Our marine institute's equipment pool needs a towed deep-sea camera and wax-corer sled: it photographs the seabed and drops wax-tipped weights onto fresh lava to bring back chips of glass. Visiting scientists get it for one cruise at a time, so it must work with a crew who met it last week. We'll build about one a year. Pictures and samples matter more than price, so treat it as a premium tool, but not a money-no-object one.

It hangs on the ship's 8.2 mm armoured wire, which has one conductor, and is towed at up to 0.26 m/s, 5 to 7 m off the bottom, down to 6,000 m. It has to face along the tow whatever the wire does. I want a well-lit picture every 10 to 15 s for six hours, from our 3.3-megapixel pocket camera (body 138 x 76 x 36 mm), and four separate rock samples per tow, each taken on command from up to 10 m below the sled. We also need depth and height off the bottom live. A sampler stuck in the rock must not hold the ship, and a fault in the samplers must not stop the pictures.

On deck it gets 3.5 x 1.6 m of floor, and 2.3 m of height up to where the bare wire starts. Keep it under 650 kg in air; the ship will proof-lift it at twice its weight. Deckhands steady it with hand lines. It sees anything from -2 °C water to a 40 °C deck. The crew should be able to change sampling tips, move instruments about and make the whole thing electrically dead without special tools.

---

**What the tow asks for**

Sea pressure at 6,000 m is about 61 MPa. I take 550 kg as the design mass, so the proof lift is 2 x 550 x 9.81 = 10.8 kN. A stiff frame may hang on two diagonal legs only, so each leg must take half of that.

**1. An open cage around a row of batteries**

Four 24 V, 40 Ah oil-compensated batteries are the heaviest load, about 196 kg. Two abreast are 610 mm wide even turned lengthwise, which pushes the samplers 75 mm outward; in a 1,200 mm cage a corer would then drop 13 mm from the bottom rail. In a single row along the sled they leave 278 mm between the rack and each side, room for two winches. That gives a cage of 1,200 x 1,600 x 1,050 mm.

The cage is TIG-welded 316 angle: 80 x 80 x 6 posts, 65 x 65 x 5 rails. Welded aluminium would be lighter, but it loses strength beside its welds and corrodes against stainless bolts. Zinc anodes protect the frame, and four rod loops take the hand lines. The inner rack's uprights and crossmembers are pultruded glass-fibre phenolic laminate, which does not corrode. All eight uprights carry the full hole pattern, so gear can be moved at sea.

**2. A low bridle, because height is short**

Four 42.4 x 3.2 pipes rise at 27° to an apex. At 45° the same 838 mm run would lift the apex 411 mm, and the top would stand at 2.49 m, over the limit. The price is tension: 5.4 / sin 27° = 11.9 kN a leg. An M12 bolt in single shear then sees 11,900 / 84 = 142 MPa. Above the apex are a bought 3.25 t shackle and a 3 t slip-ring swivel.

**3. Facing along the tow**

The swivel lets the wire turn, and a 12 mm HDPE fin of about 1.13 m² turns the sled. A fin kept inside the cage would have a lever under 0.8 m and cut through the row of batteries; this one reaches aft, with its centre 0.9 m behind the wire. Broadside at 0.26 m/s it gives 0.5 x 1,025 x 0.26² x 1.13 x 1.2 = 47 N, or 42 N m. Over 42 K its row of bolts shrinks 1,225 x 0.00015 x 42 = 7.7 mm, about 4 mm at each end. The slots allow 4.5 mm each way. The bolt hole at the apex allows only about 2.5. It lies 875 mm from where the other bolts hold the fin, so from 20 to -2 °C it moves 875 x 0.00015 x 22 = 2.9 mm: it must be made larger, and the fin bolted up near 20 °C, not on a hot deck.

**4. Light from far out**

A lamp beside the lens lights the water in front of it. Lamps on the cage ends would be 1.6 m apart; V-shaped pipe outriggers put them 2.5 m apart. The heads lean 6° inward so the beams overlap. Each has its own bank: 0.5 x 4.8 mF x 360² = 311 J. The charger is meant to refill both in 8 s, inside the shortest interval.

**5. Dry housings only where electronics need them**

Camera, strobe and winch controller sit in tubes of 127 mm outside and 100 mm bore. At the 101.6 mm seal bore the hoop stress is 2 x 61 x 63.5² / (63.5² - 50.8²) = 339 MPa. That rules out 6061-T6, which yields near 276 MPa; 7075-T6 yields near 440 even in bar this thick. Titanium would serve at a higher price. All tubes share one bore, seal and cap outline. Bare screw seats bond each tube to both its caps and to at least one zinc.

**6. Four oil-filled winches**

In a dry motor can the sea would push a 15 mm shaft inward with 61 x 177 = 10.8 kN. Filled with thin oil and fitted with a bladder, the can sees no pressure difference, so it can be acetal with an ordinary lip seal.

- Torque: the 4.1 kg corer weighs about 35 N in water. On the full drum it needs 35 x 0.041 = 1.4 N m, plus 0.4 for the drag and at most 0.7 for cold oil: 2.5 N m. The gearmotor is rated at 5 and peaks at 10; the clutch carries 12.
- Speed: 10 m is 48 turns at the mean radius, 48 s at 60 rpm.
- Drop: the motor takes the weight, a solenoid bolt leaves the ratchet and the clutch opens. The drag stops the drum within 1.5 turns of the landing.
- Snag: the line's knot is meant to part at 1 kN. That puts 41 N m on the drum, which goes through six screws into the ratchet, not into the gearbox.
- Home: a magnet and reed switch tell a seated corer from a snagged one, without an encoder. The line pulls through a spring, so the corer stays seated when the drum settles back by one tooth, 10.5 mm.

**7. Two supplies that cannot drag each other down**

One pair of batteries feeds camera and flash, the other winches and sensors. They float from each other and from the frame. The picture side draws at most 9.6 A: 9.6 x 6 = 58 Ah, more than one battery holds and less than the 80 Ah of two. One shorting plug carries both currents; pulling it stops everything. The battery leads stay live until their own plugs are drawn, and the flash banks take 25 s to fall to 50 V. A flash lead can be unplugged by hand at either end well within that time, and bare pins there would carry 360 V. So the bottle's two outlets and the lamp ends of their leads have touch-proof sockets; the pins are on the sides that go dead.

A failed discharge circuit would leave 311 J in a bank. So each capacitor board carries a 100 kΩ resistor across its bank, which falls to 50 V in 100,000 x 0.0048 x ln(360 / 50) = 948 s, or 16 min. Both resistors together take 2.6 W, little beside the charger's 622 / 8 = 78 W. Sockets can be wet and capacitors 20% over their size, so a label on the bottle, which isn't in the model yet, must say to pull the shorting plug and wait 20 min before unplugging a flash lead or opening the bottle.

**How the pieces are made**

At one sled a year nothing justifies a mould or a die.

- Rails, posts, uprights, straight pipes: sawn stock, drilled in jigs; straight lengths and through holes.
- Lugs, gussets, plates: laser-cut; lamp plates and stays are also bent.
- Housings, shafts, cans, corers: turned, with fits on common axes, then drilled or milled.
- Clamps, winch plates, brackets: milled acetal or PVC, with inside corners a cutter can reach.
- Fin: routed from sheet.
- Reflectors: spun over one simple former.
- Bought: batteries, gearmotors, clutches, solenoids, swivel, shackle, glass domes, sensors, wet-mate connectors, seals.

**Leads**

Outside leads are moulded neoprene with locking sleeves. Several cross the sled on the battery lids, and an oil-filled junction box shares out the power. The strobe bottle's 360 V outlets and the lamps are keyed, so no other lead fits them.

**Assembly and service**

1. Weld and passivate the frame; bolt in middle rails, pads, anodes and rack.
2. Close and bond-test each housing on the bench.
3. Build and oil-fill each winch on its plate, then screw it between its uprights.
4. Fit junction box, controller and sensors; lower in the spine with camera, strobe and altimeter.
5. Load and strap the batteries, fit the lamps, and plug in.
6. Bolt on bridle and fin, then shackle on the wire.

Wax cups hang below their guides and unscrew with two bars. Each electronics chassis draws out with its cap.

**Check against the brief**

- Floor 3.5 x 1.6 m: met, 3.01 x 1.40 m over fin and loops.
- Height 2.3 m: met, 2.08 m to the top of the termination.
- Mass under 650 kg: estimated at 550 kg; to be weighed.
- Proof lift: to be tested. The lugs stand on 8 mm gussets across the frame's open corners; their bending, and the plug welds in the legs, must be worked out before the lift.
- 6,000 m: to be pressure-tested. The relief at each cap's root is expected to yield slightly on the first dive; its strain and its life over repeated dives must be worked out first.
- Picture every 10 to 15 s: met if both banks refill in 8 s; that and the brightness from 7 m are to be tested.
- Six hours: met on the batteries' nominal capacity, 58 of 80 Ah; not shown at -2 °C, where lead-acid holds less. Work that out from the maker's discharge curves; to be tested cold. At 10 s the camera's card must hold 2,160 pictures; to be checked.
- Four samples from 10 m: met in reach, though 10 m of line out puts the wax only 9.9 m below the pads; the 11 m on each drum covers the rest. The solenoids' pull is calculated, not measured.
- Stuck sampler: the knot's strength is to be tested.
- Separate faults: met between the supplies. The shared junction box and shorting plug remain common points, an open matter until each supply has its own or you tell us that shared ones will do.
- Facing the tow: to be tested against swivel friction.
- Live depth and height: met in layout, through the wire's one conductor; to be tested.
- -2 to 40 °C: fin movement missed at the apex until its hole is enlarged; winches to be tested cold.
- Deck work: met for tips and instruments, with ordinary hand tools. Electrically dead: met, for all but the batteries, only once the shorting plug and all four battery plugs are drawn and the banks have had 20 min to drain. The batteries' own sockets stay at 24 V, unfused; they need dummy plugs, not yet modelled.
- Camera body: met, its corners reach 43 mm from the axis of a bore of 50 mm radius.
- Crew new to it: not shown. Only the flash leads are keyed; the others must be keyed or labelled, then tried by newcomers.
- Cost: not costed.

The outrigger lamps are the most exposed pieces. Rod guards protect them from knocks, not from a hard swing against the hull. That stays open: we must ask you whether to add fenders or carry a spare lamp.

design.py (build123d, millimetres) builds the pieces and their assembly, and ends with product, the parts list, where each made piece names the folder of its shop programs. Its other words: bodies: what moves as one, the first standing still; joins: how the copies of a body hold; joints: a tree, each at 0 in the pose drawn; after: joints that move first; holds_by: the pair that keeps a setting, or hand, or load; stops: copies that meet at the end of a range; couples: gears, screws, belts and cables; springs: their two ends; cables: drawn only; order: each copy with the way it comes from, and how far; show: about six seconds of the product at work; stands: false if it is held, hung or bolted down; mounted: what a wall, door or bench holds; yearly: how many are made in a year; spec: the ratings, loads, sizes and flows of such a product; drives: what moves each axis; tools: tool points with their payload; tolerances: datums, sizes and fits that matter, by piece. Part 1 of 5:

FILE: design.py
"""Towed deep-sea camera and wax-corer sled. x runs across the stern, y forward along the tow, z up."""

import math
from collections import defaultdict, namedtuple

from build123d import *


EDGE_BREAK = 0.3  # on the open cut edges of posts, bridle legs, stays, lamp plates, reflectors and the fin's angles, which are too large to tumble

# ---- Cage: welded angle
CAGE_W, CAGE_L, CAGE_H = 1200, 1600, 1050
POST, POST_T = 80, 6
RAIL, RAIL_T = 65, 5
PAD_T, SOLE_T, STUB_H = 22, 8, 30
STUB_L, STUB_T = 120, 4
PAD_SCREW, PAD_SINK = 35, 13  # two recessed screws
CAGE_Z = PAD_T + SOLE_T + STUB_H
TOP_Z = CAGE_Z + CAGE_H
ROW_IN, ROW_Z, ROW_PITCH, ROW_N = 57, 234, 33, 5  # the rows of holes that set the middle rails' height
MID_Z, MID_BOLT_Z = 297, ROW_Z + 3 * ROW_PITCH
DECK_Z = MID_Z + RAIL_T  # the middle end rails' flat legs carry the rack
SPARE_IN, SPARE_Z = 25, 850  # a single hole high in each post
ROOT_ROOM = 11  # what nests in a rolled angle ends clear of its root radius
RAIL_HOLE = 35  # holes in a rail's flat leg, from its back
ANODE_Y, ANODE = 400, (36, 120, 22)
GUSSET, GUSSET_T = 180, 8
LOOP_D, LOOP_R, LOOP_LEG, LOOP_Z, LOOP_IN = 12, 70, 24, 1003, 10

# ---- Bridle and rigging
LEG_D, LEG_T = 42.4, 3.2  # 1 1/4 inch pipe
LEG_TURN, LEG_SLOPE, LEG_MEET_Z = 36, 27, 1605
LEG_PIN_R = (62, 900)  # upper and lower pin, from the lifting axis
LUG_T, LUG_R, LUG_BASE = 10, 25, 70
TONGUE_NECK, TANG_W, TANG_L, PLUG_WELD = 50, 34, 50, 12  # the tang is plug welded in the pipe
APEX, APEX_T, APEX_Z = 100, 12, 1612
EYE_T, EYE_R, EYE_BASE, EYE_Z, EYE_HOLE = 20, 30, 90, 1660, 19.5
PIN_D, PIN_L, BOW_D, BOW_GAP, BOW_EYE = 19, 88, 16, 27, 40  # 5/8 inch long D shackle
JAW_Z, JAW_GAP, JAW_W, JAW_PIN, JAW_THROAT = 1755, 20, 40, 16, 36
SWIVEL_D, SWIVEL_Z, SWIVEL_L, SHANK_D = 50, 1828, 126, 26
STUD_D, STUD_L, STUD_GRIP, TERMINATION_D, TERMINATION_L, WIRE_D = 24, 45, 30, 40, 106, 8.2
JAM_NUT, TERMINATION_FLATS, SWIVEL_FLATS = (36, 12), (36, 20), (46, 18)  # across flats, high; the nut locks the termination at any angle
TERMINATION_PORT_Z, SWIVEL_TAIL_Z = 48, 84  # the wire's conductor leaves by a wet-mate socket, for the swivel's moulded tail

# ---- Outriggers and flash heads
RIG_D, RIG_T, RIG_Z = 33.7, 3.2, 470  # 1 inch pipe
RIG_ROOT_X, RIG_ANGLE, NOSE_R, NOSE_LEG = 555, 35, 160, 20
STAY_X, STAY_W, STAY_T, STAY_R, STAY_TAB, STAY_Z = 160, 30, 6, 10, 22, 1075
LAMP_T, LAMP_BEND_R, LAMP_TILT = 6, 10, 6
LAMP_BEND_Y, LAMP_ARM, LAMP_W, LAMP_HOLE = 1322, 72, 124, 25
LAMP_WING, LAMP_EDGE, LAMP_TIP = 24, 22, 60
GUARD_D, GUARD_R, GUARD_TOP_R, GUARD_TURN = 10, 112, 45, 45
GUARD_KNEE, GUARD_DROP, GUARD_BEND_R = 112, 256, 20
HEAD_D, HEAD_L, HEAD_FLANGE_D, HEAD_FLANGE_T = 56, 184, 85, 12
HEAD_BORE, HEAD_FLOOR, HEAD_BOLT_R = 25, 30, 21.5
SOCKET_D, SOCKET_T, SOCKET_PLUG = 29, 5, 10
TUBE_PIN, TUBE_PIN_D, TUBE_PIN_HOLE = 7, 3, 3.1  # the pins are potted
TRIGGER_BAND, TRIGGER_BAND_Z = (3, 0.3), (9, 20)  # width and thickness, and where they lie on the tube
DOME_FLANGE_T, RETAINER_T, GASKET_T = 8, 15, 0.5
RETAINER_BREAK = 0.5  # the chamfer on the edges that a hand meets
CUSHION_T, CUSHION_SQUEEZE = 3, 0.6  # only this rubber ring bears on the glass, opposite the O-ring, with 1 to 2 kN
Dome = namedtuple("Dome", "outside inside flange length ring bolt_r seal cushion")  # the O-ring lies outside the wall, which bears on its whole width
FLASH_DOME = Dome(46, 30, 66, 56, HEAD_FLANGE_D, 38, 47.2, (46, 57))  # O-ring size 225
PORT_DOME = Dome(64, 44, 84, 32, 104, 47.5, 66.27, (62, 75))  # a hemisphere; O-ring size 231
FACE_CORD, FACE_GROOVE = 3.53, (4.8, 2.2)  # the O-rings' cord, and their groove's width and depth
REFLECTOR_D, REFLECTOR_T, REFLECTOR_Z, REFLECTOR_NECK = 210, 1.2, 136, 16
REFLECTOR_BELL = ((66, 199), (89, 260))  # radius and depth under the lamp plate
BAND_W, BAND_T, TAPE_T, TAPE_SQUEEZE, SLIT = 12, 0.8, 0.5, 0.1, (3, 13)  # the neck is slit, and clamped over tape

# ---- Fin
FIN_T, FIN_R, FIN_INSIDE_R = 12, 120, 6
FIN_FRONT, FIN_AFT, FIN_STEP = -52, -1510, -808
FIN_TOP, FIN_WAIST, FIN_BOTTOM = 1635, TOP_Z + 4, 585
FIN_ANGLE, FIN_ANGLE_T, FIN_HOLE = 45, 4, 26
STIFFENER, STIFFENER_L, STIFFENER_Y = 40, 1276, -855
STIFFENER_PITCH, STIFFENER_N, STIFFENER_HOLE = 245, 6, 22
FIN_POST_Z, FIN_POST_BOLT_Z, FIN_POST_TOP_Z = 305, (630, 815, 1072), (1060, 1088)
FIN_SLOT, FIN_TAB_HOLE = 8, 14  # room for the sheet to shrink in the cold
TAB_L, TAB_H, TAB_T, TAB_BOLT = 65, 45, 6, (-95, 1613)

# ---- Rack: pultruded glass-fibre sections
UPRIGHT, UPRIGHT_T, UPRIGHT_X, UPRIGHT_PLAY = 65, 6, 257, 3
BAY_Y, END_Y = 205, CAGE_L / 2 - POST_T - RAIL_T  # the backs of the inner and the end uprights
RACK_X, UPRIGHT_TOP_Z, UPRIGHT_SIDE = 276, 1070, 38
CROSS_W, CROSS_H, CROSS_T = 50, 80, 5
CRUSH_D, CRUSH_T, CRUSH_HOLE = 12, 1.5, 12.5  # tubes keep the bolts from crushing the box section
PACKER, PACKER_T = 40, POST_T
BEARER_W, BEARER_H, BEARER_T, BEARER_BOLT_Z = 90, 60, 6, 335
BOOM_H, BOOM_T, BOOM_TIP, BOOM_Z = 60, 12, 1245, (600, 525)
CRADLE_H, CRADLE_W, CRADLE_T, CRADLE_L = 65, 40, 6, 460
CRADLE_X, CRADLE_BOLT_Y, DECK_BOLT_Y = 233, 190, 60
STOP_H, STOP_W, STOP_T, STOP_L, STOP_BOLT = 100, 50, 6, 400, (184, 30)
BAR_H, BAR_T, BAR_Z, SENSOR_BAR_Z = 40, 20, (740, 870), (MID_BOLT_Z, 870)
TIE_W, TIE_T = 60, 8
SPINE_W, SPINE_T, SPINE_WAIST, SPINE_SCREW = 180, 25, 126, 55
SPINE_WAIST_Z = ((378, 412), (485, 585))  # waists pass the altimeter's lead, and the battery flanges
DECK_W, DECK_T, DECK_PLAY = 180, 20, 6
CORNER_R = 7  # milled inside corners

# ---- Batteries
BATTERY, BATTERY_BOX, BATTERY_R = (460, 305, 307), (410, 255), 25
BATTERY_FLANGE_Z, BATTERY_RIB, BATTERY_GAP, BATTERY_RIBS = 199, 13, 8, 3  # the flanges of box, diaphragm frame and lid, with rubber between
BATTERY_Y, BATTERY_PORT_X, BATTERY_BOLT_IN = (222.5, 530), 140, 12
BATTERY_Z = DECK_Z + BEARER_T
STRAP_W, STRAP_T, STRAP_Y, BUCKLE, BUCKLE_X = 25, 1.5, 75, (70, 32, 24), -115
CHOCK_W, CHOCK_H, CHOCK_L, CHOCK_BEVEL, CHOCK_PLAY = 35, 25, 380, 6, 2  # chocks keep the batteries on the bearers' ledges
CHOCK_Y, CHOCK_BOLT, SPACER_BOLT_Y, SPACER_PLAY = 460, 110, 25, 1  # spacers keep them off the spine

# ---- Split clamps
Clamp = namedtuple("Clamp", "d height ear screw")
CLAMP_T, CLAMP_GAP, CLAMP_WALL, CLAMP_LAND, CLAMP_THREAD = 25, 2, 10, 9.5, 21
SMALL_D, HOUSING_D = 80, 127
LOW_CLAMP, TALL_CLAMP, LARGE_CLAMP = Clamp(SMALL_D, 55, 35, 55), Clamp(SMALL_D, 93, 35, 55), Clamp(HOUSING_D, 72, 42, 60)

# ---- Pressure housings, 6000 m
HOUSING_BORE, SEAL_BORE, SEAL_BORE_L = 100, 101.6, 25
BOTTLE_L, SHORT_L = 446, 230
CAP_T, CAP_SPIGOT, CAP_RECESS_D, CAP_RECESS = 14, 22, 84, 6
CAP_PLAY = 0.16  # hard anodising on bore and spigot takes up 0.1 of it
CAP_BOLT_R, CAP_SCREW_DEPTH = 57.15, 13
CAP_RING, CAP_GROOVE, CAP_GROOVE_Z, BACK_UP_T = (94.84, 3.53), (6.2, 2.8), -16, 1.4  # size 240, stretched 1.2% on its groove; a back-up ring lies on its dry side
SEAL_MOUTH = (1.2, 4)  # the bore's lead-in, across and along: it opens to 104 for a ring of 103.3 at most
CAP_RELIEF_R = 2.5  # a round relief at the spigot's root; it runs out where the tube's end starts to bear
BOND_WASHER = (5.3, 10, 0.6)  # serrated, on a bare seat under each cap screw: the screws bond tube and caps to the anodes, within 1 ohm
CAP_ANODE, CAP_ANODE_STUD = (30, 14), (6, 8)  # diameter and length of a zinc button, and of its stud
PORT_D, PORT_PITCH, PORT_R = 11.11, 1.27, 34  # 7/16-20 UNF bulkhead connectors
BULKHEAD_THREAD, BULKHEAD_AF, BULKHEAD_HEX, BULKHEAD_D, BULKHEAD_L = 12, 19, 7, 15.5, 27
SLEEVE_D, SLEEVE_Z, PLUG_L = 22, (10, 42), 60
STROBE_PORTS, CAMERA_PORTS, CONTROLLER_PORTS = (0, 120, 240), (60, 180), (0, 60, 120, 180, 240, 300)
VENT_D, VENT_PITCH, VENT_ANGLE = 8, 1, 120  # off centre, where the cap is bent less
CHASSIS_T, CHASSIS_R, CHASSIS_Y, CHASSIS_W = 2, 2, -14, 86
CHASSIS_NECK, CHASSIS_NECK_L, CHASSIS_FOOT, CHASSIS_SCREW = 44, 30, 12, (13, 3)
Flange = namedtuple("Flange", "z shoulder tip")  # a chassis' lower end: its underside, and the corners of its half plan
SHELF, TOE, SHELF_R, TOE_SCREW = Flange(-236, (CHASSIS_W / 2, 8), (6, 44)), Flange(-200, (CHASSIS_W / 2, -22), (22, -36)), 38, (13, -28)
SLIDER_D, SLIDER_T, WINDOW_PLAY = 99.2, 6, 0.6  # plastic discs centre each chassis' free end in the bore
STANDOFF_D, STANDOFF_L, BOARD_T, BOARD_EDGE = 4.2, 10, 1.6, 5
Card = namedtuple("Card", "w l z")
WINCH_CARD, FLASH_CARD, TIMER_CARD, FUSE_CARD = Card(86, 146, -119), Card(86, 172, -138), Card(44, 80, -95), Card(120, 108, 0)
BANK_D, BANK_PADS, BANK_PASSES, BANK_LEAD_HOLE = 96, ((41, 14), (-41, 14)), ((14, 41), (-14, 41)), 3  # the lower bank's leads pass the upper
CAPACITOR_D, CAPACITOR_L, CAPACITOR_PITCH = 35, 80, 39  # snap-in cans of 1200 uF 400 V
BANK_PILLAR_L, BANK_SPACER_L, COLLAR_T, COLLAR_PLAY = 70, 20, 3, 1
WINCH_TERMINALS = ((-16, 63), (14, 63), (35, 23), (35, -2), (35, -27), (35, -52))  # supply, triggers, four winches
FLASH_TERMINALS = ((0, 77), (-24, 61), (24, 61), (-22, -78), (22, -78))  # input, two heads, their two banks
TIMER_TERMINALS = ((-10, 25), (10, 25), (-11, -27))  # supply, camera, settings
FUSE_TERMINALS = ((-38, 40), (38, 40), (0, 40), (-38, -40), (0, -40), (38, -40))  # two batteries, isolator, three branches
HEADER_H, SMALL_HEADER_H = 11, 7
CAMERA_BODY, CAMERA_R, CAMERA_Z, TRIPOD_D = (76, 36, 138), 6, -137, 6.35
LENS_D, LENS_L, LENS_AXIS = 22, 43, 12  # the pupil, 4.5 behind the lens' front, lies at the dome's centre
CLOSE_UP = (1.5, 1.7)  # edge and bulge; it focuses on the dome's image of the sea floor, 77 from the centre
CAMERA_TOP, CAMERA_CLAMP_Z = 452, (330, 430)
BOTTLE_X, BOTTLE_TOP, BOTTLE_CLAMP_Z = 68, 918, (660, 870)  # the camera is behind the spine, with room above to draw its chassis
CONTROLLER_Y, CONTROLLER_Z = 80, 704
TRIGGER_Y, TRIGGER_Z, TRIGGER_L = -95, 690, 210
SENSOR_Y, SENSOR_Z, SENSOR_L, SENSOR_CAP = 15, 312, 516, 62
UNIT_PORT_R, UNIT_PORTS = 20, (90, 210, 330)
CELL_Z, CELL_GUARD_Z, CELL_REACH = 792, (636, 843), 112
AUXILIARY_Z, AUXILIARY_BOSS = 735, (26, 1)  # the sensor unit's port for the altimeter
ALTIMETER_Z, ALTIMETER_L, ALTIMETER_CLAMP_Z = 180, 200, (280, 355)

# ---- Junction box, oil-filled
JUNCTION_Z, JUNCTION_PLATE_H = 457, 165
BOX, BOX_WALL, BOX_FLOOR, BOX_R, BOX_THREAD = (300, 160, 74), 22, 24, 12, 23
BOX_CORD, BOX_GROOVE, BOX_GROOVE_OUT, BOX_SCREW_IN = 3, (4, 2.3), 5, 7
BOX_PORT_PITCH, FUSE_CARD_X = (50, 70), 62
Bladder = namedtuple("Bladder", "d length thread")  # the oil shrinks by 6% at 61 MPa and 2 C: 85 ml in the box, 25 in a can
BOX_BLADDER, CAN_BLADDER, BLADDER_THREAD = Bladder(56, 80, 20), Bladder(30, 85, 10), 10
HEX_PILLAR_AF, HEX_PILLAR_STUD, BOX_PILLAR_L = 5.5, 6, 8  # male-female hexagon standoffs M3

# ---- Corer winches
PLATE_T, PLATE_Z, PLATE_SCREW_Z = 25, (165, 550), (400, 515)
PLATE_L, PLATE_Y = END_Y - BAY_Y - 2 * UPRIGHT_T, (END_Y + BAY_Y) / 2
PLATE_NOTCH = (62, 16)  # clears the middle end rail
BATTEN_H, BATTEN_T, BATTEN_Z, BATTEN_Y, BATTEN_PITCH, BATTEN_N = 40, 12, 192, -70, 120, 4
AXIS_Z, DRUM_Y, CAN_CLAMP_Z = 490, 108, (-35, -175)
CAN_BORE, CAN_L, CAN_BOLT_R, CAN_SCREW_DEPTH = 64, 220, 36, 14
COVER_T, COVER_SPIGOT, COVER_PLAY = 8, 16, 0.1
COVER_RING, COVER_GROOVE, COVER_GROOVE_Z = (59, 2.5), (3.3, 2), -9  # the ring is stretched 1.7% on its groove
COVER_PORT_Y = 18
LIP_SEAL, LIP_SEAL_Z = (15, 26, 7), 1
BEARING, BEARING_RING_D, BEARING_Z, BEARING_LAND = (12, 28, 8), 17.1, -10, 24.5  # 6001
SHAFT_CLIP, BORE_CLIP = (11.5, 1.1), (29.4, 1.3)  # DIN 471 and 472 grooves: diameter, width
SHAFT_END_D, SHAFT_END_Z, SHAFT_FLAT, SHAFT_TIP_Z, SHAFT_PLAY = 10, (-32, -14), 1.5, 94, 0.04
PILOT_BUSH, FIELD_SPIGOT = (6, 8, 4), (22, 2)  # they centre the clutch's halves on each other, and its coil on the gearbox
PILLAR_D, PILLAR_L, PILLAR_R, PILLAR_ANGLES = 8, 40, 26.5, (30, 150, 270)
MOTOR_PLATE_T, MOTOR_PLATE_SINK = 8, 4.4
WIRE_HOLE, WIRE_BUSH_BORE, WIRE_BUSH_RIM = 7, 5, (8.5, 1)
GEARBOX_D, GEARBOX_L, MOTOR_D, MOTOR_L, GEARBOX_BOSS, GEARBOX_PCD = 42, 50, 41.8, 67, (25, 2.5), 32
MOTOR_SHAFT, MOTOR_SHAFT_L, MOTOR_FLAT_L = 8, 22, 16
CLUTCH_D, CLUTCH_HUB, CLUTCH_COIL_L, CLUTCH_DISC, CLUTCH_SCREW_Z = 44, 20, 12, 6, -23
DRUM_D, DRUM_CORE, DRUM_FULL, DRUM_HUB, DRUM_BOSS = 90, 48, 82, 30, 40
DRUM_Z = (10, 38, 45.5, 52.5, 60, 71.5)  # hub, flange, groove, flange, boss, end; the narrow groove keeps the fleet angle to 2 degrees
DRUM_PIN, DRUM_PIN_Z, LINE_D, LINE_R, LINE_OUT = 4, 16, 1.5, 33, 10000  # LINE_R is the mean over the line that is paid out
SHROUD_D, SHROUD_PLAY, SHROUD_Z, SHROUD_SPIGOT, SHROUD_SLOT = 102, 1, 22, 3, (10, 26, 15)  # the line leaves by a slot: its width, and its end and floor from the axis
RATCHET_T, RATCHET_R, RATCHET_TEETH, RATCHET_SCREW_R = 5, (41, 44), 24, 14  # root and tip
RATCHET_ROOT, RATCHET_LAND = 2.6, 0.6  # where a tooth's ramp starts beside the bolt's axis, and the flat on its tip
LATCH_BOLT, LATCH_NOSE, LATCH_STROKE, LATCH_PLAY = 8, (6, 4), 8, 0.1  # when the line's knot parts, a tooth bends the nose with 155 MPa at most
LATCH_THREAD, LATCH_PITCH, LATCH_BODY = 12, 1, (28, 50)
LATCH_VENT = 3  # the water behind the bolt leaves by the solenoid's back
DRAG_R, DRAG_THREAD, DRAG_L, DRAG_PIN, DRAG_OUT = 30, (16, 2), 32, 7.5, 3.5  # pressed in by 1.5, the pin bears with 60 N: 0.4 N m
BUSH, BUSH_FLANGE, JOURNAL_PLAY = (12, 14, 12), (20, 1), 0.25  # cold and depth shrink the bracket by 0.06, and the bush swells by 0.02
BRACKET_Z, BRACKET_T, BRACKET_W, BRACKET_NOSE, BRACKET_R, BRACKET_SCREW = 62, 35, 132, 54, 40, 50
BRACKET_POCKET = (96, 20)  # houses the ratchet wheel
GUIDE_T, GUIDE_Z, GUIDE_CLAMP_Z = 5, (170, 392), (265, 370)
BELL_D, BELL_MOUTH, BELL_L, BELL_SOCKET = (96, 88), 92, 20, 12  # leads the corer in when the sled leans
CUP_T, CUP_SPIGOT, CUP_H, CUP_TOP_D, CUP_SEAT_D = 10, 15, 24, 52, 66  # the seat is a 45 degree cone
FAIRLEAD_D, FAIRLEAD_Z, FAIRLEAD_FLARE = 8, 18, 20
CORER_D, CORER_L, CORER_CONE, CORER_STUD, CORER_PITCH, CORER_STUD_L, CORER_RELIEF = 64, 155, 30, 16, 2, 18, 4
TAIL_D, TAIL_L, TAIL_TIP, TAIL_STUD, TAIL_STUD_L, TAIL_BORES = 28, 120, 10, 24, 20, ((8, 85), 5)  # the fins keep the corer wax down
TAIL_FIN_T, TAIL_FIN_R, TAIL_FIN_Z = 5, 9, (45, 57)  # root radius; where the fins start, and reach their span
SPRING_WIRE, SPRING_D, SPRING_FREE, SPRING_FITTED, SPRING_TRAVEL = 2.2, 21, 66, 52, 26  # 3.4 N/mm: the line pulls through it
BUTTON_T, BUTTON_PLAY, KNOT_ROOM = 8, 0.5, (10, 12)
WAX_CUP_L, WAX_D, WAX_DEPTH, WAX_PROUD = 34, 56, 14, 5  # the cup stands below its guide, where a hand reaches it
MAGNET_D, MAGNET_T, MAGNET_PLAY = 40, 8, 0.2  # a ring on the tail's neck
SWITCH_THREAD, SWITCH_NOSE, SWITCH_HEX, SWITCH_BODY = (8, 1), 4, (12, 6), (10, 30)  # a reed switch in the guide tube's wall
SWITCH_SEAT, SWITCH_ABOVE = (15, 0.8), 16  # its spot face, and its height over the seated magnet: it closes in the last 25 mm of the haul
TOMMY_D, TOMMY_DEPTH, TOMMY_Z = 6, 15, 10  # bar holes above and below the joint, to change the cup

# ---- Worked out from the sizes above
RIG_SIN, RIG_COS = math.sin(math.radians(RIG_ANGLE)), math.cos(math.radians(RIG_ANGLE))
RIG_L = (RIG_ROOT_X - NOSE_R * RIG_COS) / RIG_SIN - NOSE_LEG
NOSE_Y = CAGE_L / 2 + (RIG_L + NOSE_LEG) * RIG_COS - NOSE_R * RIG_SIN  # centre of the nose's bend
STAY_ALONG = (RIG_ROOT_X - STAY_X) / RIG_SIN
STAY_Y = CAGE_L / 2 + STAY_ALONG * RIG_COS
LAMP_Z = RIG_Z + RIG_D / 2
LEG_RISE = math.tan(math.radians(LEG_SLOPE))
LEG_PIN_Z = [LEG_MEET_Z - r * LEG_RISE for r in LEG_PIN_R]
LEG_L = (LEG_PIN_R[1] - LEG_PIN_R[0]) / math.cos(math.radians(LEG_SLOPE)) - 2 * TONGUE_NECK
UPRIGHT_L = TOP_Z - RAIL_T - DECK_Z - UPRIGHT_PLAY
SPINE_Z = (DECK_Z - CRADLE_H, TOP_Z - RAIL_T)
SPINE_X = BOTTLE_X - LARGE_CLAMP.height - SPINE_T / 2
CAMERA_X = 2 * SPINE_X - BOTTLE_X
ALTIMETER_X = SPINE_X + SPINE_T / 2 + LOW_CLAMP.height
CAP_FLOOR = CAP_RECESS - CAP_SPIGOT
RETAINER_ROOM = GASKET_T + DOME_FLANGE_T + CUSHION_T - CUSHION_SQUEEZE
TERMINATION_Z = SWIVEL_Z + SWIVEL_L + STUD_L - STUD_GRIP
MOTOR_PLATE_Z = -COVER_SPIGOT - PILLAR_L
LINE_Z, RATCHET_Z = (DRUM_Z[2] + DRUM_Z[3]) / 2, DRUM_Z[5] + RATCHET_T / 2
CAN_Y = DRUM_Y - LINE_Z  # the can's front face, along its plate
CORER_Z = GUIDE_Z[1] - CUP_SPIGOT + (CUP_SEAT_D - TAIL_TIP) / 2 - TAIL_L  # the weight's top, with the tail in its seat
LINE_PER_DEGREE = math.radians(LINE_R)

X, Y, Z = Vector(1, 0, 0), Vector(0, 1, 0), Vector(0, 0, 1)
BOTH = (-1, 1)
CORNERS = ((-1, -1), (1, -1), (1, 1), (-1, 1))
UP, DOWN = (Align.CENTER, Align.CENTER, Align.MIN), (Align.CENTER, Align.CENTER, Align.MAX)
CLEARANCE = {3: 3.4, 4: 4.5, 5: 5.5, 6: 6.6, 8: 9, 10: 11, 12: 13}
COARSE = {3: 0.5, 4: 0.7, 5: 0.8, 6: 1, 8: 1.25}


# ======== Features that many pieces share
Bore = namedtuple("Bore", "at along d depth pitch through", defaults=(0, True))


def clear(at, along, m, depth):
    """A clearance hole for a metric screw."""
    return Bore(Vector(at), along, CLEARANCE[m], depth)


def tapped(at, along, d, depth, pitch=None, through=False):
    return Bore(Vector(at), along, d, depth, pitch or COARSE[d], through)


def tap_drill(hole):
    """Diameter and depth of the drill for a tapped hole."""
    return round((hole.d - hole.pitch) * 10 + 0.1) / 10, hole.depth + 3 * hole.pitch


def drill(holes):
    """Cuts the holes from the piece being built; threads are plain, at their major diameter."""
    cutters = []
    for hole in holes:
        mouth = Plane(hole.at, z_dir=hole.along)
        cutters.append(Solid.make_cylinder(hole.d / 2, hole.depth, mouth))
        if hole.pitch and not hole.through:
            core, depth = tap_drill(hole)
            cutters.append(Solid.make_cylinder(core / 2, depth, mouth))
    add(cutters, mode=Mode.SUBTRACT)


def drill_to_point(holes):
    """Blind holes that end in the drill's point."""
    drill(holes)
    add([Solid.make_cone(hole.d / 2, 0, 0.3 * hole.d, Plane(hole.at + hole.along * hole.depth, z_dir=hole.along)) for hole in holes], mode=Mode.SUBTRACT)


def on_circle(r, angles, z=0):
    return [Vector(r * math.cos(math.radians(a)), r * math.sin(math.radians(a)), z) for a in angles]


SQUARE = (45, 135, 225, 315)


def half_section(*points):
    """The half section (radius, z) of a turned piece."""
    with BuildSketch(Plane.XZ) as section:
        Polygon(*points, align=None)
    return section.sketch


def groove(d0, d1, z, width):
    """Cuts a ring between two diameters, from z upward."""
    revolve(half_section((d0 / 2, z), (d1 / 2, z), (d1 / 2, z + width), (d0 / 2, z + width)), Axis.Z, mode=Mode.SUBTRACT)


def angle_bar(w, h, wall, z0, z1, holes=()):
    """A length of angle: the corner on the z axis, the leg w along x and the leg h along y."""
    with BuildPart() as bar:
        with BuildSketch(Plane.XY.offset(z0)):
            Polygon((0, 0), (w, 0), (w, wall), (wall, wall), (wall, h), (0, h), align=None)
        extrude(amount=z1 - z0)
        if holes:
            drill(holes)
    return bar.part


def flat_bar(w, h, length, holes):
    with BuildPart() as bar:
        Box(w, h, length)
        drill(holes)
    return bar.part


def pipe(d, wall, length):
    with BuildPart() as tube:
        Cylinder(d / 2, length, align=UP)
        Cylinder(d / 2 - wall, length, align=UP, mode=Mode.SUBTRACT)
    return tube.part


def bent_rod(points, d, radius, wall=0):
    """Rod or tube bent along the corners of its centre line."""
    with BuildPart() as rod:
        with BuildLine() as path:
            FilletPolyline(*points, radius=radius)
        with BuildSketch(Plane(points[0], z_dir=Vector(points[1]) - Vector(points[0]))):
            Circle(d / 2)
            if wall:
                Circle(d / 2 - wall, mode=Mode.SUBTRACT)
        sweep(path=path.line)
    return rod.part


def bent_edge(points, thickness, radius):
    """The edge of a bent sheet in the y-z plane, from the corners of its middle line."""
    with BuildSketch(Plane.YZ) as edge:
        with BuildLine():
            FilletPolyline(*points, radius=radius + thickness / 2)
        trace(line_width=thickness)
    return edge.sketch


# ======== Cage: stainless steel 316, TIG welded
POST_Z = CAGE_Z + RAIL
POST_HOLES = [clear((ROW_IN * across.X, ROW_IN * across.Y, ROW_Z - POST_Z + k * ROW_PITCH), along, 10, POST_T) for across, along in ((X, Y), (Y, X)) for k in range(ROW_N)]
POST_HOLES += [clear((SPARE_IN, 0, SPARE_Z - POST_Z), Y, 10, POST_T)]
SIDE_RAIL_L, END_RAIL_L = CAGE_L - 2 * POST, CAGE_W - 2 * POST
MID_SIDE_L, MID_END_L = 2 * (END_Y - ROOT_ROOM), CAGE_W - 2 * (POST_T + ROOT_ROOM)
CROSS_Y, FIN_POST_X, STIFFENER_X = BAY_Y - CROSS_W / 2, FIN_T / 2 + FIN_HOLE, FIN_T / 2 + STIFFENER_HOLE
BOTTOM_SIDE_HOLES = [clear((RAIL_HOLE, 0, s * ANODE_Y), Y, 8, RAIL_T) for s in BOTH]
TOP_SIDE_HOLES = [clear((RAIL_HOLE, 0, s * CROSS_Y), Y, 8, RAIL_T) for s in BOTH]
TOP_END_HOLES = [clear((0, TOP_Z - z, s * x), X, 8, RAIL_T) for s in BOTH for x, z in [(RACK_X, UPRIGHT_TOP_Z), (STAY_X, STAY_Z), *[(FIN_POST_X, z) for z in FIN_POST_TOP_Z]]]
TOP_END_HOLES += [clear((RAIL_HOLE, 0, s * STIFFENER_X), Y, 8, RAIL_T) for s in BOTH]
MID_SIDE_HOLES = [clear((0, MID_BOLT_Z - DECK_Z, s * (CAGE_L / 2 - ROW_IN)), X, 10, RAIL_T) for s in BOTH]
MID_END_HOLES = [clear((0, MID_BOLT_Z - MID_Z, s * x), X, m, RAIL_T) for s in BOTH for x, m in ((CAGE_W / 2 - ROW_IN, 10), (RACK_X, 8), (FIN_POST_X, 8))]


def make_post():
    return angle_bar(POST, POST, POST_T, 0, CAGE_H - 2 * RAIL, POST_HOLES)


def make_corner_piece():
    return angle_bar(POST, POST, POST_T, 0, RAIL)


def rail(length, holes=()):
    return angle_bar(RAIL, RAIL, RAIL_T, -length / 2, length / 2, holes)


def make_bottom_side_rail():
    return rail(SIDE_RAIL_L, BOTTOM_SIDE_HOLES)


def make_bottom_end_rail():
    return rail(END_RAIL_L)


def make_top_side_rail():
    return rail(SIDE_RAIL_L, TOP_SIDE_HOLES)


def make_top_end_rail():
    return rail(END_RAIL_L, TOP_END_HOLES)


def make_middle_side_rail():
    return rail(MID_SIDE_L, MID_SIDE_HOLES)


def make_middle_end_rail():
    return rail(MID_END_L, MID_END_HOLES)


def make_foot_stub():
    with BuildPart() as stub:
        with BuildSketch():
            RectangleRounded(POST, STUB_L, STUB_T + 1)
            RectangleRounded(POST - 2 * STUB_T, STUB_L - 2 * STUB_T, 1, mode=Mode.SUBTRACT)
        extrude(amount=STUB_H)
    return stub.part


SOLE_HOLES = [tapped((0, s * PAD_SCREW, SOLE_T), -Z, 8, SOLE_T, through=True) for s in BOTH]
PAD_HOLES = [clear((0, s * PAD_SCREW, 0), Z, 8, PAD_T) for s in BOTH]
PAD_SINKS = [Bore(hole.at, Z, 18, PAD_SINK, through=False) for hole in PAD_HOLES]
DRAIN_D = 12  # the foot floods and drains through sole and pad


def foot_plate(thickness, holes):
    with BuildPart() as plate:
        with BuildSketch():
            RectangleRounded(POST, STUB_L, STUB_T + 1)
            Circle(DRAIN_D / 2, mode=Mode.SUBTRACT)
        extrude(amount=thickness)
        drill(holes)
    return plate.part


def make_sole():
    return foot_plate(SOLE_T, SOLE_HOLES)


def make_foot_pad():
    return foot_plate(PAD_T, PAD_HOLES + PAD_SINKS)


def make_gusset():
    with BuildPart() as gusset:
        with BuildSketch() as plan:
            Polygon((0, 0), (GUSSET, 0), (GUSSET, RAIL), (RAIL, GUSSET), (0, GUSSET), align=None)
            fillet(plan.vertices(), 3)
        extrude(amount=GUSSET_T)
    return gusset.part


def make_tag_line_loop():
    with BuildPart() as loop:
        with BuildLine() as path:
            Line((0, -LOOP_R), (LOOP_LEG, -LOOP_R))
            CenterArc((LOOP_LEG, 0), LOOP_R, -90, 180)
            Line((LOOP_LEG, LOOP_R), (0, LOOP_R))
        with BuildSketch(Plane((0, -LOOP_R, 0), z_dir=X)):
            Circle(LOOP_D / 2)
        sweep(path=path.line)
    return loop.part


# ======== Bridle
def lug(height, base, r, hole, thickness):
    """An eye about the origin, which stands on a base that lies at y = -height."""
    with BuildPart() as eye:
        with BuildSketch():
            reach, to_corner = math.hypot(base / 2, height), math.atan2(-height, base / 2)
            turn = to_corner + math.acos(r / reach)
            x, y = r * math.cos(turn), r * math.sin(turn)
            with BuildLine():
                Polyline((-x, y), (-base / 2, -height), (base / 2, -height), (x, y))
                ThreePointArc((x, y), (0, r), (-x, y))
            make_face()
            Circle(hole / 2, mode=Mode.SUBTRACT)
        extrude(amount=thickness)
    return eye.part


def make_corner_lug():
    return lug(LEG_PIN_Z[1] - TOP_Z - GUSSET_T, LUG_BASE, LUG_R, CLEARANCE[12], LUG_T)


def make_apex_lug():
    return lug(APEX_Z - LEG_PIN_Z[0], 2 * LUG_R, LUG_R, CLEARANCE[12], LUG_T)


def make_lifting_eye():
    return lug(EYE_Z - APEX_Z - APEX_T, EYE_BASE, EYE_R, EYE_HOLE, EYE_T)


def make_leg_tongue():
    with BuildPart() as tongue:
        add(lug(TONGUE_NECK, 2 * LUG_R, LUG_R, CLEARANCE[12], LUG_T))
        with BuildSketch() as tang:
            with Locations((0, -TONGUE_NECK)):
                Rectangle(TANG_W, TANG_L, align=(Align.CENTER, Align.MAX))
            chamfer(tang.vertices().group_by(Axis.Y)[0], 3)
        extrude(amount=LUG_T)
    return tongue.part


LEG_HOLES = [Bore(Vector(0, LEG_D / 2, z), -Y, PLUG_WELD, LEG_D) for z in (TANG_L / 2, LEG_L - TANG_L / 2)]


def make_bridle_leg():
    with BuildPart() as leg:
        add(pipe(LEG_D, LEG_T, LEG_L))  # it floods past the tongues
        drill(LEG_HOLES)
    return leg.part


# Each leg lies in an upright plane: "along" runs out from the lifting axis, and the lugs stand to its "aside".
LEG_SIN, LEG_COS = math.sin(math.radians(LEG_TURN)), math.cos(math.radians(LEG_TURN))
LEGS = [(Vector(a * LEG_SIN, b * LEG_COS), Vector(a * LEG_COS, -b * LEG_SIN)) for a, b in CORNERS]


def make_apex_plate():
    with BuildPart() as plate:
        with BuildSketch() as plan:
            Rectangle(APEX, APEX)
            with Locations(*[Location(along * LEG_PIN_R[0] + aside * LUG_T, math.degrees(math.atan2(along.Y, along.X))) for along, aside in LEGS]):
                Rectangle(2 * LUG_R + LUG_T, 2.4 * LUG_T)  # an ear over each lug
            fillet(plan.vertices(), 3)
        extrude(amount=APEX_T)
    return plate.part


def make_fin_tab():
    with BuildPart() as tab:
        with BuildSketch() as plan:
            Rectangle(TAB_L, TAB_H, align=(Align.MAX, Align.CENTER))
            fillet(plan.vertices().group_by(Axis.X)[0], 12)
            with Locations((TAB_BOLT[0] + APEX / 2, 0)):
                Circle(CLEARANCE[10] / 2, mode=Mode.SUBTRACT)
        extrude(amount=TAB_T)
    return tab.part


# ======== Outriggers
RIG_HOLES = [clear((0, RIG_D / 2, STAY_ALONG), -Y, 8, RIG_D)]
RIG_FLOOD = [Bore(Vector(0, RIG_D / 2, 2 * RIG_D), -Y, 6, RIG_D)]  # lets the sea in and out
NOSE_HOLES = [clear((0, -NOSE_R, RIG_D / 2), -Z, 8, RIG_D)]
NOSE_END = Vector(NOSE_R * RIG_COS + NOSE_LEG * RIG_SIN, -NOSE_R * RIG_SIN + NOSE_LEG * RIG_COS)


def make_outrigger_leg():
    with BuildPart() as leg:
        with BuildSketch(Plane.XY.offset(-RIG_D)):
            Circle(RIG_D / 2)
            Circle(RIG_D / 2 - RIG_T, mode=Mode.SUBTRACT)
        extrude(amount=RIG_L + RIG_D)
        split(bisect_by=Plane((0, 0, 0), z_dir=(-RIG_SIN, 0, RIG_COS)))  # mitred to lie on the post
        drill(RIG_HOLES + RIG_FLOOD)
    return leg.part


def make_outrigger_nose():
    with BuildPart() as nose:
        add(bent_rod([(-NOSE_END.X, NOSE_END.Y), (0, -NOSE_R / RIG_SIN), (NOSE_END.X, NOSE_END.Y)], RIG_D, NOSE_R, RIG_T))
        drill(NOSE_HOLES)
    return nose.part


# The stay's origin is under its lower bolt; it rises forward to the top rail.
STAY_TOP = (STAY_Y - CAGE_L / 2 - STAY_T / 2, STAY_Z - LAMP_Z - LAMP_T)
STAY_LINE = [(-STAY_W / 2, STAY_T / 2), (STAY_TAB + 8, STAY_T / 2), (STAY_TOP[0], STAY_TOP[1] - STAY_TAB - 8), (STAY_TOP[0], STAY_TOP[1] + STAY_W / 2 + 5)]
STAY_HOLES = [clear((0, 0, STAY_T), -Z, 8, STAY_T), clear((0, STAY_TOP[0] - STAY_T / 2, STAY_TOP[1]), Y, 8, STAY_T)]


def make_stay():
    with BuildPart() as stay:
        extrude(bent_edge(STAY_LINE, STAY_T, STAY_R), amount=STAY_W / 2, both=True)
        drill(STAY_HOLES)
    return stay.part


# The lamp plate's origin is on its underside at the bend; its arm rises forward, so that the two beams overlap.
LAMP_ALONG = Vector(0, math.cos(math.radians(LAMP_TILT)), math.sin(math.radians(LAMP_TILT)))
LAMP_SEAT = Plane(LAMP_ALONG * LAMP_ARM, x_dir=X, z_dir=X.cross(LAMP_ALONG))
LAMP_KNEE = (LAMP_BEND_R + LAMP_T) * math.tan(math.radians(LAMP_TILT / 2))  # from the corner of the underside to the ends of the bend
LAMP_BOLTS = [Vector(-STAY_X, LAMP_BEND_Y - STAY_Y), Vector(0, LAMP_BEND_Y - NOSE_Y - NOSE_R), Vector(STAY_X, LAMP_BEND_Y - STAY_Y)]
LAMP_HALF = [(LAMP_TIP, LAMP_BOLTS[1].Y - LAMP_EDGE), (STAY_X + LAMP_WING, LAMP_BOLTS[0].Y - LAMP_EDGE), (STAY_X + LAMP_WING, -LAMP_EDGE), (LAMP_W / 2, -LAMP_EDGE)]


def lamp_plan(arm):
    """The lamp plate seen from above, with the lamp's seat that far from the bend."""
    with BuildSketch() as plan:
        with BuildLine():
            right = [*LAMP_HALF, (LAMP_W / 2, arm)]
            Polyline(*[(-x, y) for x, y in reversed(right)], *right)
            ThreePointArc((LAMP_W / 2, arm), (0, arm + LAMP_W / 2), (-LAMP_W / 2, arm))
        make_face()
        fillet(plan.vertices().filter_by(lambda v: v.Y < 0), 5)
        with Locations(*LAMP_BOLTS):
            Circle(CLEARANCE[8] / 2, mode=Mode.SUBTRACT)
        with Locations((0, arm)):
            Circle(LAMP_HOLE / 2, mode=Mode.SUBTRACT)
            with PolarLocations(HEAD_BOLT_R, 4, 45):
                Circle(CLEARANCE[6] / 2, mode=Mode.SUBTRACT)
    return plan.sketch


def make_lamp_plate():
    plan = lamp_plan(LAMP_ARM).faces()[0]
    with BuildPart() as plate:
        extrude(plan.split(Plane((0, -LAMP_KNEE, 0), z_dir=-Y)), amount=LAMP_T, dir=Z)
        revolve(Plane((0, -LAMP_KNEE, LAMP_T / 2), x_dir=X, z_dir=Y) * Face.make_rect(LAMP_W, LAMP_T), Axis((0, -LAMP_KNEE, LAMP_T + LAMP_BEND_R), X), LAMP_TILT)
        extrude(Rot(LAMP_TILT, 0, 0) * plan.split(Plane((0, LAMP_KNEE, 0), z_dir=Y)), amount=LAMP_T, dir=LAMP_SEAT.z_dir)
    return plate.part


# In a flash head's coordinates z runs down the beam from the lamp plate.
GUARD_SLANT = Vector(GUARD_R - GUARD_TOP_R, 0, GUARD_DROP - GUARD_KNEE).normalized()
GUARD_LINE = [Vector(GUARD_TOP_R, 0, 0), Vector(GUARD_TOP_R, 0, GUARD_KNEE), Vector(GUARD_R, 0, GUARD_DROP) - GUARD_SLANT * GUARD_D / 2]
RING_GAP = 0.5  # the ring's ends are butt welded


def make_guard_rod():
    return bent_rod(GUARD_LINE, GUARD_D, GUARD_BEND_R)


def make_guard_ring():
    with BuildPart() as ring:
        with BuildSketch(Plane.XZ):
            with Locations((GUARD_R, 0)):
                Circle(GUARD_D / 2)
        revolve(axis=Axis.Z, revolution_arc=360 - RING_GAP)
    return ring.part


# ======== Fin, in the y-z plane of the sled drawn flat: x is forward, y is up
STIFFENER_BOLTS = [(k - (STIFFENER_N - 1) / 2) * STIFFENER_PITCH for k in range(STIFFENER_N)]
FIN_POST_Y = -CAGE_L / 2 - FIN_HOLE


def make_fin():
    with BuildPart() as fin:
        with BuildSketch() as plan:
            Polygon((FIN_FRONT, FIN_TOP), (FIN_AFT, FIN_TOP), (FIN_AFT, FIN_BOTTOM), (FIN_STEP, FIN_BOTTOM), (FIN_STEP, FIN_WAIST), (FIN_FRONT, FIN_WAIST), align=None)
            fillet(plan.vertices().sort_by_distance((FIN_AFT, FIN_TOP))[0], FIN_R)
            fillet(plan.vertices().sort_by_distance((FIN_STEP, FIN_WAIST))[0], FIN_INSIDE_R)
            with Locations(*[(STIFFENER_Y + y, TOP_Z + STIFFENER_HOLE) for y in STIFFENER_BOLTS]):
                SlotCenterToCenter(FIN_SLOT, CLEARANCE[10], mode=Mode.SUBTRACT)
            with Locations(*[(FIN_POST_Y, z) for z in FIN_POST_BOLT_Z]):
                SlotCenterToCenter(FIN_SLOT, CLEARANCE[10], rotation=90, mode=Mode.SUBTRACT)
            with Locations(TAB_BOLT):
                Circle(FIN_TAB_HOLE / 2, mode=Mode.SUBTRACT)
        extrude(amount=FIN_T)
    return fin.part


STIFFENER_HOLES = [clear((0, STIFFENER_HOLE, y), X, 10, FIN_ANGLE_T) for y in STIFFENER_BOLTS]
STIFFENER_HOLES += [clear((STIFFENER_HOLE, 0, s * (STIFFENER_Y + CAGE_L / 2 - RAIL_HOLE)), Y, 8, FIN_ANGLE_T) for s in BOTH]
FIN_POST_L = TOP_Z - FIN_ANGLE_T - FIN_POST_Z


def mirrored(holes):
    """The holes of an angle's mirror image, whose legs have changed places."""
    swap = lambda v: Vector(v.Y, v.X, v.Z)
    return [hole._replace(at=swap(hole.at), along=swap(hole.along)) for hole in holes]


FIN_POST_HOLES = [clear((FIN_HOLE, 0, z - FIN_POST_Z), Y, 8, FIN_ANGLE_T) for z in (MID_BOLT_Z, *FIN_POST_TOP_Z)]
FIN_POST_HOLES += [clear((0, FIN_HOLE, z - FIN_POST_Z), X, 10, FIN_ANGLE_T) for z in FIN_POST_BOLT_Z]
MIRROR = Plane((0, 0, 0), z_dir=(1, -1, 0))  # swaps an angle's legs


def make_fin_stiffener():
    return angle_bar(STIFFENER, STIFFENER, FIN_ANGLE_T, -STIFFENER_L / 2, STIFFENER_L / 2, STIFFENER_HOLES)


def make_left_fin_post():
    return angle_bar(FIN_ANGLE, FIN_ANGLE, FIN_ANGLE_T, 0, FIN_POST_L, FIN_POST_HOLES)


def make_right_fin_post():
    return mirror(make_left_fin_post(), MIRROR)


def make_packer():
    with BuildPart() as packer:
        with BuildSketch():
            RectangleRounded(PACKER, PACKER, 3)
            Circle(CLEARANCE[8] / 2, mode=Mode.SUBTRACT)
        extrude(amount=PACKER_T)
    return packer.part


# ======== Rack. Every upright has all the holes, so that gear can be moved at sea.
PLATE_X = UPRIGHT_X + UPRIGHT - PLATE_T / 2
UPRIGHT_HOLES = [clear((RACK_X - UPRIGHT_X, 0, z - DECK_Z), Y, 8, UPRIGHT_T) for z in (MID_BOLT_Z, *PLATE_SCREW_Z, *BAR_Z, UPRIGHT_TOP_Z)]
UPRIGHT_HOLES += [clear((PLATE_X - UPRIGHT_X, 0, z - DECK_Z), Y, 8, UPRIGHT_T) for z in PLATE_SCREW_Z]
UPRIGHT_HOLES += [clear((0, UPRIGHT_SIDE, z - DECK_Z), X, 8, UPRIGHT_T) for z in (BEARER_BOLT_Z, *BOOM_Z)]
UPRIGHT_BOLT_Y = (BAY_Y + UPRIGHT_SIDE, END_Y - UPRIGHT_SIDE)
CROSS_L, CROSS_Z = CAGE_W - 2 * (RAIL_T + ROOT_ROOM), TOP_Z - RAIL_T - CROSS_H / 2
CROSS_HOLES = [clear((0, CROSS_H / 2, x), -Y, 8, CROSS_H) for x in (RAIL_HOLE - CAGE_W / 2, SPINE_X, CAGE_W / 2 - RAIL_HOLE)]
CROSS_HOLES += [clear((CROSS_W / 2, UPRIGHT_TOP_Z - CROSS_Z, s * RACK_X), -X, 8, CROSS_W) for s in BOTH]
CRUSH_HOLES = [hole._replace(d=CRUSH_HOLE, depth=CROSS_T) for hole in CROSS_HOLES]  # a tube goes in through the near wall, and stands on the far one
STOP_Y = BATTERY_Y[1] + BATTERY_BOX[1] / 2
BEARER_HOLES = [clear((0, BEARER_BOLT_Z - DECK_Z, s * y), X, 8, BEARER_T) for s in BOTH for y in UPRIGHT_BOLT_Y]
CHOCK_X = BATTERY_BOX[0] / 2 + CHOCK_PLAY
CHOCK_BOLTS = [(CHOCK_X + CHOCK_W / 2, CHOCK_Y + s * CHOCK_BOLT) for s in BOTH]
LEDGE_BOLTS = [(CRADLE_X, SPACER_BOLT_Y), (CRADLE_X, CRADLE_BOLT_Y), *CHOCK_BOLTS, (STOP_BOLT[0], STOP_Y + STOP_BOLT[1])]
BEARER_HOLES += [clear((UPRIGHT_X - x, 0, s * y), Y, 8, BEARER_T) for s in BOTH for x, y in LEDGE_BOLTS]
CHOCK_SECTION = [(0, 0), (CHOCK_W, 0), (CHOCK_W, CHOCK_H), (CHOCK_BEVEL, CHOCK_H), (0, CHOCK_H - CHOCK_BEVEL)]
CHOCK_HOLES = [clear((CHOCK_W / 2, CHOCK_H, s * CHOCK_BOLT), -Y, 8, CHOCK_H) for s in BOTH]
SPACER_HOLES = [clear((CRADLE_X, s * SPACER_BOLT_Y, CHOCK_H), -Z, 8, CHOCK_H) for s in BOTH]
BOOM_L, BOOM_Y = BOOM_TIP - BAY_Y, (BOOM_TIP + BAY_Y) / 2
BOOM_HOLES = [clear((BOOM_T / 2, 0, y - BOOM_Y), -X, 8, BOOM_T) for y in UPRIGHT_BOLT_Y]
CRADLE_HOLES = [clear((side * CRADLE_H / 2, UPRIGHT_X - CRADLE_X, s * y), -side * X, 8, CRADLE_T) for s in BOTH for side, y in ((1, CRADLE_BOLT_Y), (1, SPACER_BOLT_Y), (-1, DECK_BOLT_Y))]
STOP_HOLES = [clear((STOP_BOLT[1], 0, s * STOP_BOLT[0]), Y, 8, STOP_T) for s in BOTH]
TIE_HOLES = [clear((0, TIE_T / 2, s * y), -Y, 8, TIE_T) for s in BOTH for y in (SPINE_SCREW, CROSS_Y)]
END_SCREW_DEPTH = 27


def clamp_screw_y(clamp):
    return clamp.d / 2 + CLAMP_LAND


def bar_holes(*seats):
    """A rack bar is drilled for the clamps at these places along it, and tapped at its ends."""
    holes = [clear((BAR_T / 2, 0, y + s * clamp_screw_y(clamp)), -X, 8, BAR_T) for y, clamp in seats for s in BOTH]
    return holes + [tapped((0, 0, s * BAY_Y), -s * Z, 8, END_SCREW_DEPTH) for s in BOTH]

RACK_BAR_HOLES = bar_holes((CONTROLLER_Y, LARGE_CLAMP), (TRIGGER_Y, LOW_CLAMP))
SENSOR_BAR_HOLES = bar_holes((SENSOR_Y, LOW_CLAMP))


def make_left_upright():
    return angle_bar(UPRIGHT, UPRIGHT, UPRIGHT_T, ROOT_ROOM, UPRIGHT_L, UPRIGHT_HOLES)


def make_right_upright():
    return mirror(make_left_upright(), MIRROR)


def make_crossmember():
    with BuildPart() as member:
        with BuildSketch():
            RectangleRounded(CROSS_W, CROSS_H, CROSS_T + 1)
            RectangleRounded(CROSS_W - 2 * CROSS_T, CROSS_H - 2 * CROSS_T, 1, mode=Mode.SUBTRACT)
        extrude(amount=CROSS_L / 2, both=True)
        drill(CROSS_HOLES)
        drill(CRUSH_HOLES)
    return member.part


def make_long_crush_tube():
    return pipe(CRUSH_D, CRUSH_T, CROSS_H - CROSS_T)


def make_short_crush_tube():
    return pipe(CRUSH_D, CRUSH_T, CROSS_W - CROSS_T)


def make_battery_bearer():
    return angle_bar(BEARER_W, BEARER_H, BEARER_T, -MID_SIDE_L / 2, MID_SIDE_L / 2, BEARER_HOLES)


def make_battery_stop():
    return angle_bar(STOP_W, STOP_H, STOP_T, -STOP_L / 2, STOP_L / 2, STOP_HOLES)


def make_battery_chock():
    with BuildPart() as chock:
        with BuildSketch():
            Polygon(*CHOCK_SECTION, align=None)
        extrude(amount=CHOCK_L / 2, both=True)
        drill(CHOCK_HOLES)
    return chock.part


def make_battery_spacer():
    x, y = BATTERY_BOX[0] / 2 - BATTERY_R, BATTERY_Y[0] - BATTERY_BOX[1] / 2 + BATTERY_R  # the centre of an inner battery's corner
    with BuildPart() as spacer:
        with BuildSketch():
            with Locations((x, 0)):
                Rectangle(CHOCK_X + CHOCK_W - x, 2 * y, align=(Align.MIN, Align.CENTER))
            with Locations(*[(x, s * y) for s in BOTH]):
                Circle(BATTERY_R + SPACER_PLAY, mode=Mode.SUBTRACT)
        extrude(amount=CHOCK_H)
        drill(SPACER_HOLES)
    return spacer.part


def make_instrument_boom():
    return flat_bar(BOOM_T, BOOM_H, BOOM_L, BOOM_HOLES)


def make_cradle_bar():
    with BuildPart() as bar:
        with BuildSketch():
            Rectangle(CRADLE_H, CRADLE_W, align=(Align.CENTER, Align.MIN))
            with Locations((0, CRADLE_T)):
                Rectangle(CRADLE_H - 2 * CRADLE_T, CRADLE_W, align=(Align.CENTER, Align.MIN), mode=Mode.SUBTRACT)
        extrude(amount=CRADLE_L / 2, both=True)
        drill(CRADLE_HOLES)
    return bar.part


def make_spine_tie():
    return flat_bar(TIE_W, TIE_T, 2 * BAY_Y, TIE_HOLES)


def make_rack_bar():
    return flat_bar(BAR_T, BAR_H, 2 * BAY_Y, RACK_BAR_HOLES)


def make_sensor_bar():
    return flat_bar(BAR_T, BAR_H, 2 * BAY_Y, SENSOR_BAR_HOLES)


# The spine is drawn flat: x is the height above the floor.
SPINE_HOLES = [clear((z, s * clamp_screw_y(clamp), SPINE_T), -Z, 8, SPINE_T) for clamp, levels in ((LARGE_CLAMP, CAMERA_CLAMP_Z + BOTTLE_CLAMP_Z), (LOW_CLAMP, ALTIMETER_CLAMP_Z)) for z in levels for s in BOTH]
SPINE_END_HOLES = [tapped((z, s * SPINE_SCREW, SPINE_T / 2), way, 8, END_SCREW_DEPTH) for z, way in zip(SPINE_Z, (X, -X)) for s in BOTH]
DECK_HOLES = [clear((x, s * y, DECK_T), -Z, 8, DECK_T) for x, y in ((-CRADLE_X, DECK_BOLT_Y), (SPINE_X, SPINE_SCREW), (CRADLE_X, DECK_BOLT_Y)) for s in BOTH]


def make_spine():
    with BuildPart() as spine:
        with BuildSketch():
            with Locations((SPINE_Z[0], 0)):
                Rectangle(SPINE_Z[1] - SPINE_Z[0], SPINE_W, align=(Align.MIN, Align.CENTER))
            for low, high in SPINE_WAIST_Z:
                with Locations(*[((low + high) / 2, s * SPINE_W / 2) for s in BOTH]):
                    RectangleRounded(high - low, SPINE_W - SPINE_WAIST, CORNER_R, mode=Mode.SUBTRACT)
        extrude(amount=SPINE_T)
        drill(SPINE_HOLES + SPINE_END_HOLES)
    return spine.part


def make_camera_deck():
    with BuildPart() as deck:
        with BuildSketch():
            RectangleRounded(2 * UPRIGHT_X, DECK_W, 10)
            for x, d in ((CAMERA_X, HOUSING_D), (ALTIMETER_X, SMALL_D)):
                with Locations((x, 0)):
                    Circle((d + DECK_PLAY) / 2, mode=Mode.SUBTRACT)
        extrude(amount=DECK_T)
        drill(DECK_HOLES)
    return deck.part


# ======== Split clamps, about the z axis: the saddle is screwed to its plate on the -x side, and two screws draw the cap to it
def saddle_holes(clamp):
    return [tapped((x, s * clamp_screw_y(clamp), 0), way, 8, CLAMP_THREAD) for x, way in ((-CLAMP_GAP / 2, -X), (-clamp.height, X)) for s in BOTH]


def clamp_cap_holes(clamp):
    return [clear((clamp.ear, s * clamp_screw_y(clamp), 0), -X, 8, clamp.ear - CLAMP_GAP / 2) for s in BOTH]


def saddle(clamp):
    with BuildPart() as block:
        with BuildSketch():
            with Locations((-clamp.height, 0)):
                Rectangle(clamp.height - CLAMP_GAP / 2, 2 * (clamp_screw_y(clamp) + CLAMP_LAND), align=(Align.MIN, Align.CENTER))
            Circle(clamp.d / 2, mode=Mode.SUBTRACT)
        extrude(amount=CLAMP_T / 2, both=True)
        drill(saddle_holes(clamp))
    return block.part


def clamp_cap(clamp):
    with BuildPart() as block:
        with BuildSketch() as plan:
            Circle(clamp.d / 2 + CLAMP_WALL)
            Rectangle(2 * clamp.ear, 2 * (clamp_screw_y(clamp) + CLAMP_LAND))
            split(bisect_by=Plane.YZ.offset(CLAMP_GAP / 2))
            fillet(plan.vertices().filter_by(lambda v: abs(v.X - clamp.ear) < 0.01 and abs(v.Y) < clamp_screw_y(clamp)), CORNER_R)
            Circle(clamp.d / 2, mode=Mode.SUBTRACT)
        extrude(amount=CLAMP_T / 2, both=True)
        drill(clamp_cap_holes(clamp))
    return block.part


def make_low_saddle():
    return saddle(LOW_CLAMP)


def make_tall_saddle():
    return saddle(TALL_CLAMP)


def make_large_saddle():
    return saddle(LARGE_CLAMP)


def make_small_clamp_cap():
    return clamp_cap(LOW_CLAMP)


def make_large_clamp_cap():
    return clamp_cap(LARGE_CLAMP)


# ======== Pressure housings: z = 0 is the tube's end under the cap that carries the connectors
LEAD_IN = (0.6, 2)  # the lead-in of a spigot, and of a motor can's bore: across, along


def housing_bore(z, way):
    """The seal bore at one end of a housing tube, from its mouth inward."""
    r = SEAL_BORE / 2
    return [(r + SEAL_MOUTH[0], z), (r, z + way * SEAL_MOUTH[1]), (r, z + way * SEAL_BORE_L), (HOUSING_BORE / 2, z + way * (SEAL_BORE_L + 2))]


def end_holes(r, m, depth, length):
    return [tapped(at, way, m, depth) for z, way in ((0, -Z), (-length, Z)) for at in on_circle(r, SQUARE, z)]


def housing_tube(length):
    with BuildPart() as tube:
        revolve(half_section((HOUSING_D / 2, 0), *housing_bore(0, -1), *reversed(housing_bore(-length, 1)), (HOUSING_D / 2, -length)), Axis.Z)
        drill(end_holes(CAP_BOLT_R, 5, CAP_SCREW_DEPTH, length))
    return tube.part


def make_strobe_tube():
    return housing_tube(BOTTLE_L)


def make_short_tube():
    return housing_tube(SHORT_L)


def cap_outline(d, thickness, spigot_d, spigot, root_r=0):
    """An end cap's outside: flange, then spigot. Out to root_r, a cone is left between them for a relief to be cut from."""
    r = spigot_d / 2
    root = [(root_r, 0), (r, (r - root_r) / 2)] if root_r else [(r, 0)]
    return [(d / 2 - 1, thickness), (d / 2, thickness - 1), (d / 2, 0), *root, (r, LEAD_IN[1] - spigot), (r - LEAD_IN[0], -spigot)]


CAP_RELIEF_AT = (SEAL_BORE / 2 + SEAL_MOUTH[0], -CAP_RELIEF_R)
CAP_OUTLINE = cap_outline(HOUSING_D, CAP_T, SEAL_BORE - CAP_PLAY, CAP_SPIGOT, CAP_RELIEF_AT[0])
CAP_GROOVE_D = SEAL_BORE - 2 * CAP_GROOVE[1]
CAP_HOLES = [clear(at, -Z, 5, CAP_T) for at in on_circle(CAP_BOLT_R, SQUARE, CAP_T)]
CAP_HOLES += [tapped(at, -Z, 4, CAP_T, through=True) for at in on_circle(CAP_BOLT_R, (90, 270), CAP_T)]  # jacking screws draw the cap
CHASSIS_SCREWS = [Vector(s * CHASSIS_SCREW[0], CHASSIS_SCREW[1], CAP_FLOOR) for s in BOTH]
CHASSIS_HOLES = [tapped(at, Z, 4, 8) for at in CHASSIS_SCREWS]


def port_holes(places, depth):
    return [tapped(at, -Z, PORT_D, depth, PORT_PITCH, True) for at in places]


def cap_ports(angles):
    return port_holes(on_circle(PORT_R, angles, CAP_T), CAP_T - CAP_FLOOR)


WINDOW_D = PORT_DOME.inside - 2
VENT_AT = on_circle(PORT_R, [VENT_ANGLE], CAP_T)[0]
VENT_HOLE = [tapped(VENT_AT, -Z, VENT_D, CAP_T - CAP_FLOOR, VENT_PITCH, True)]
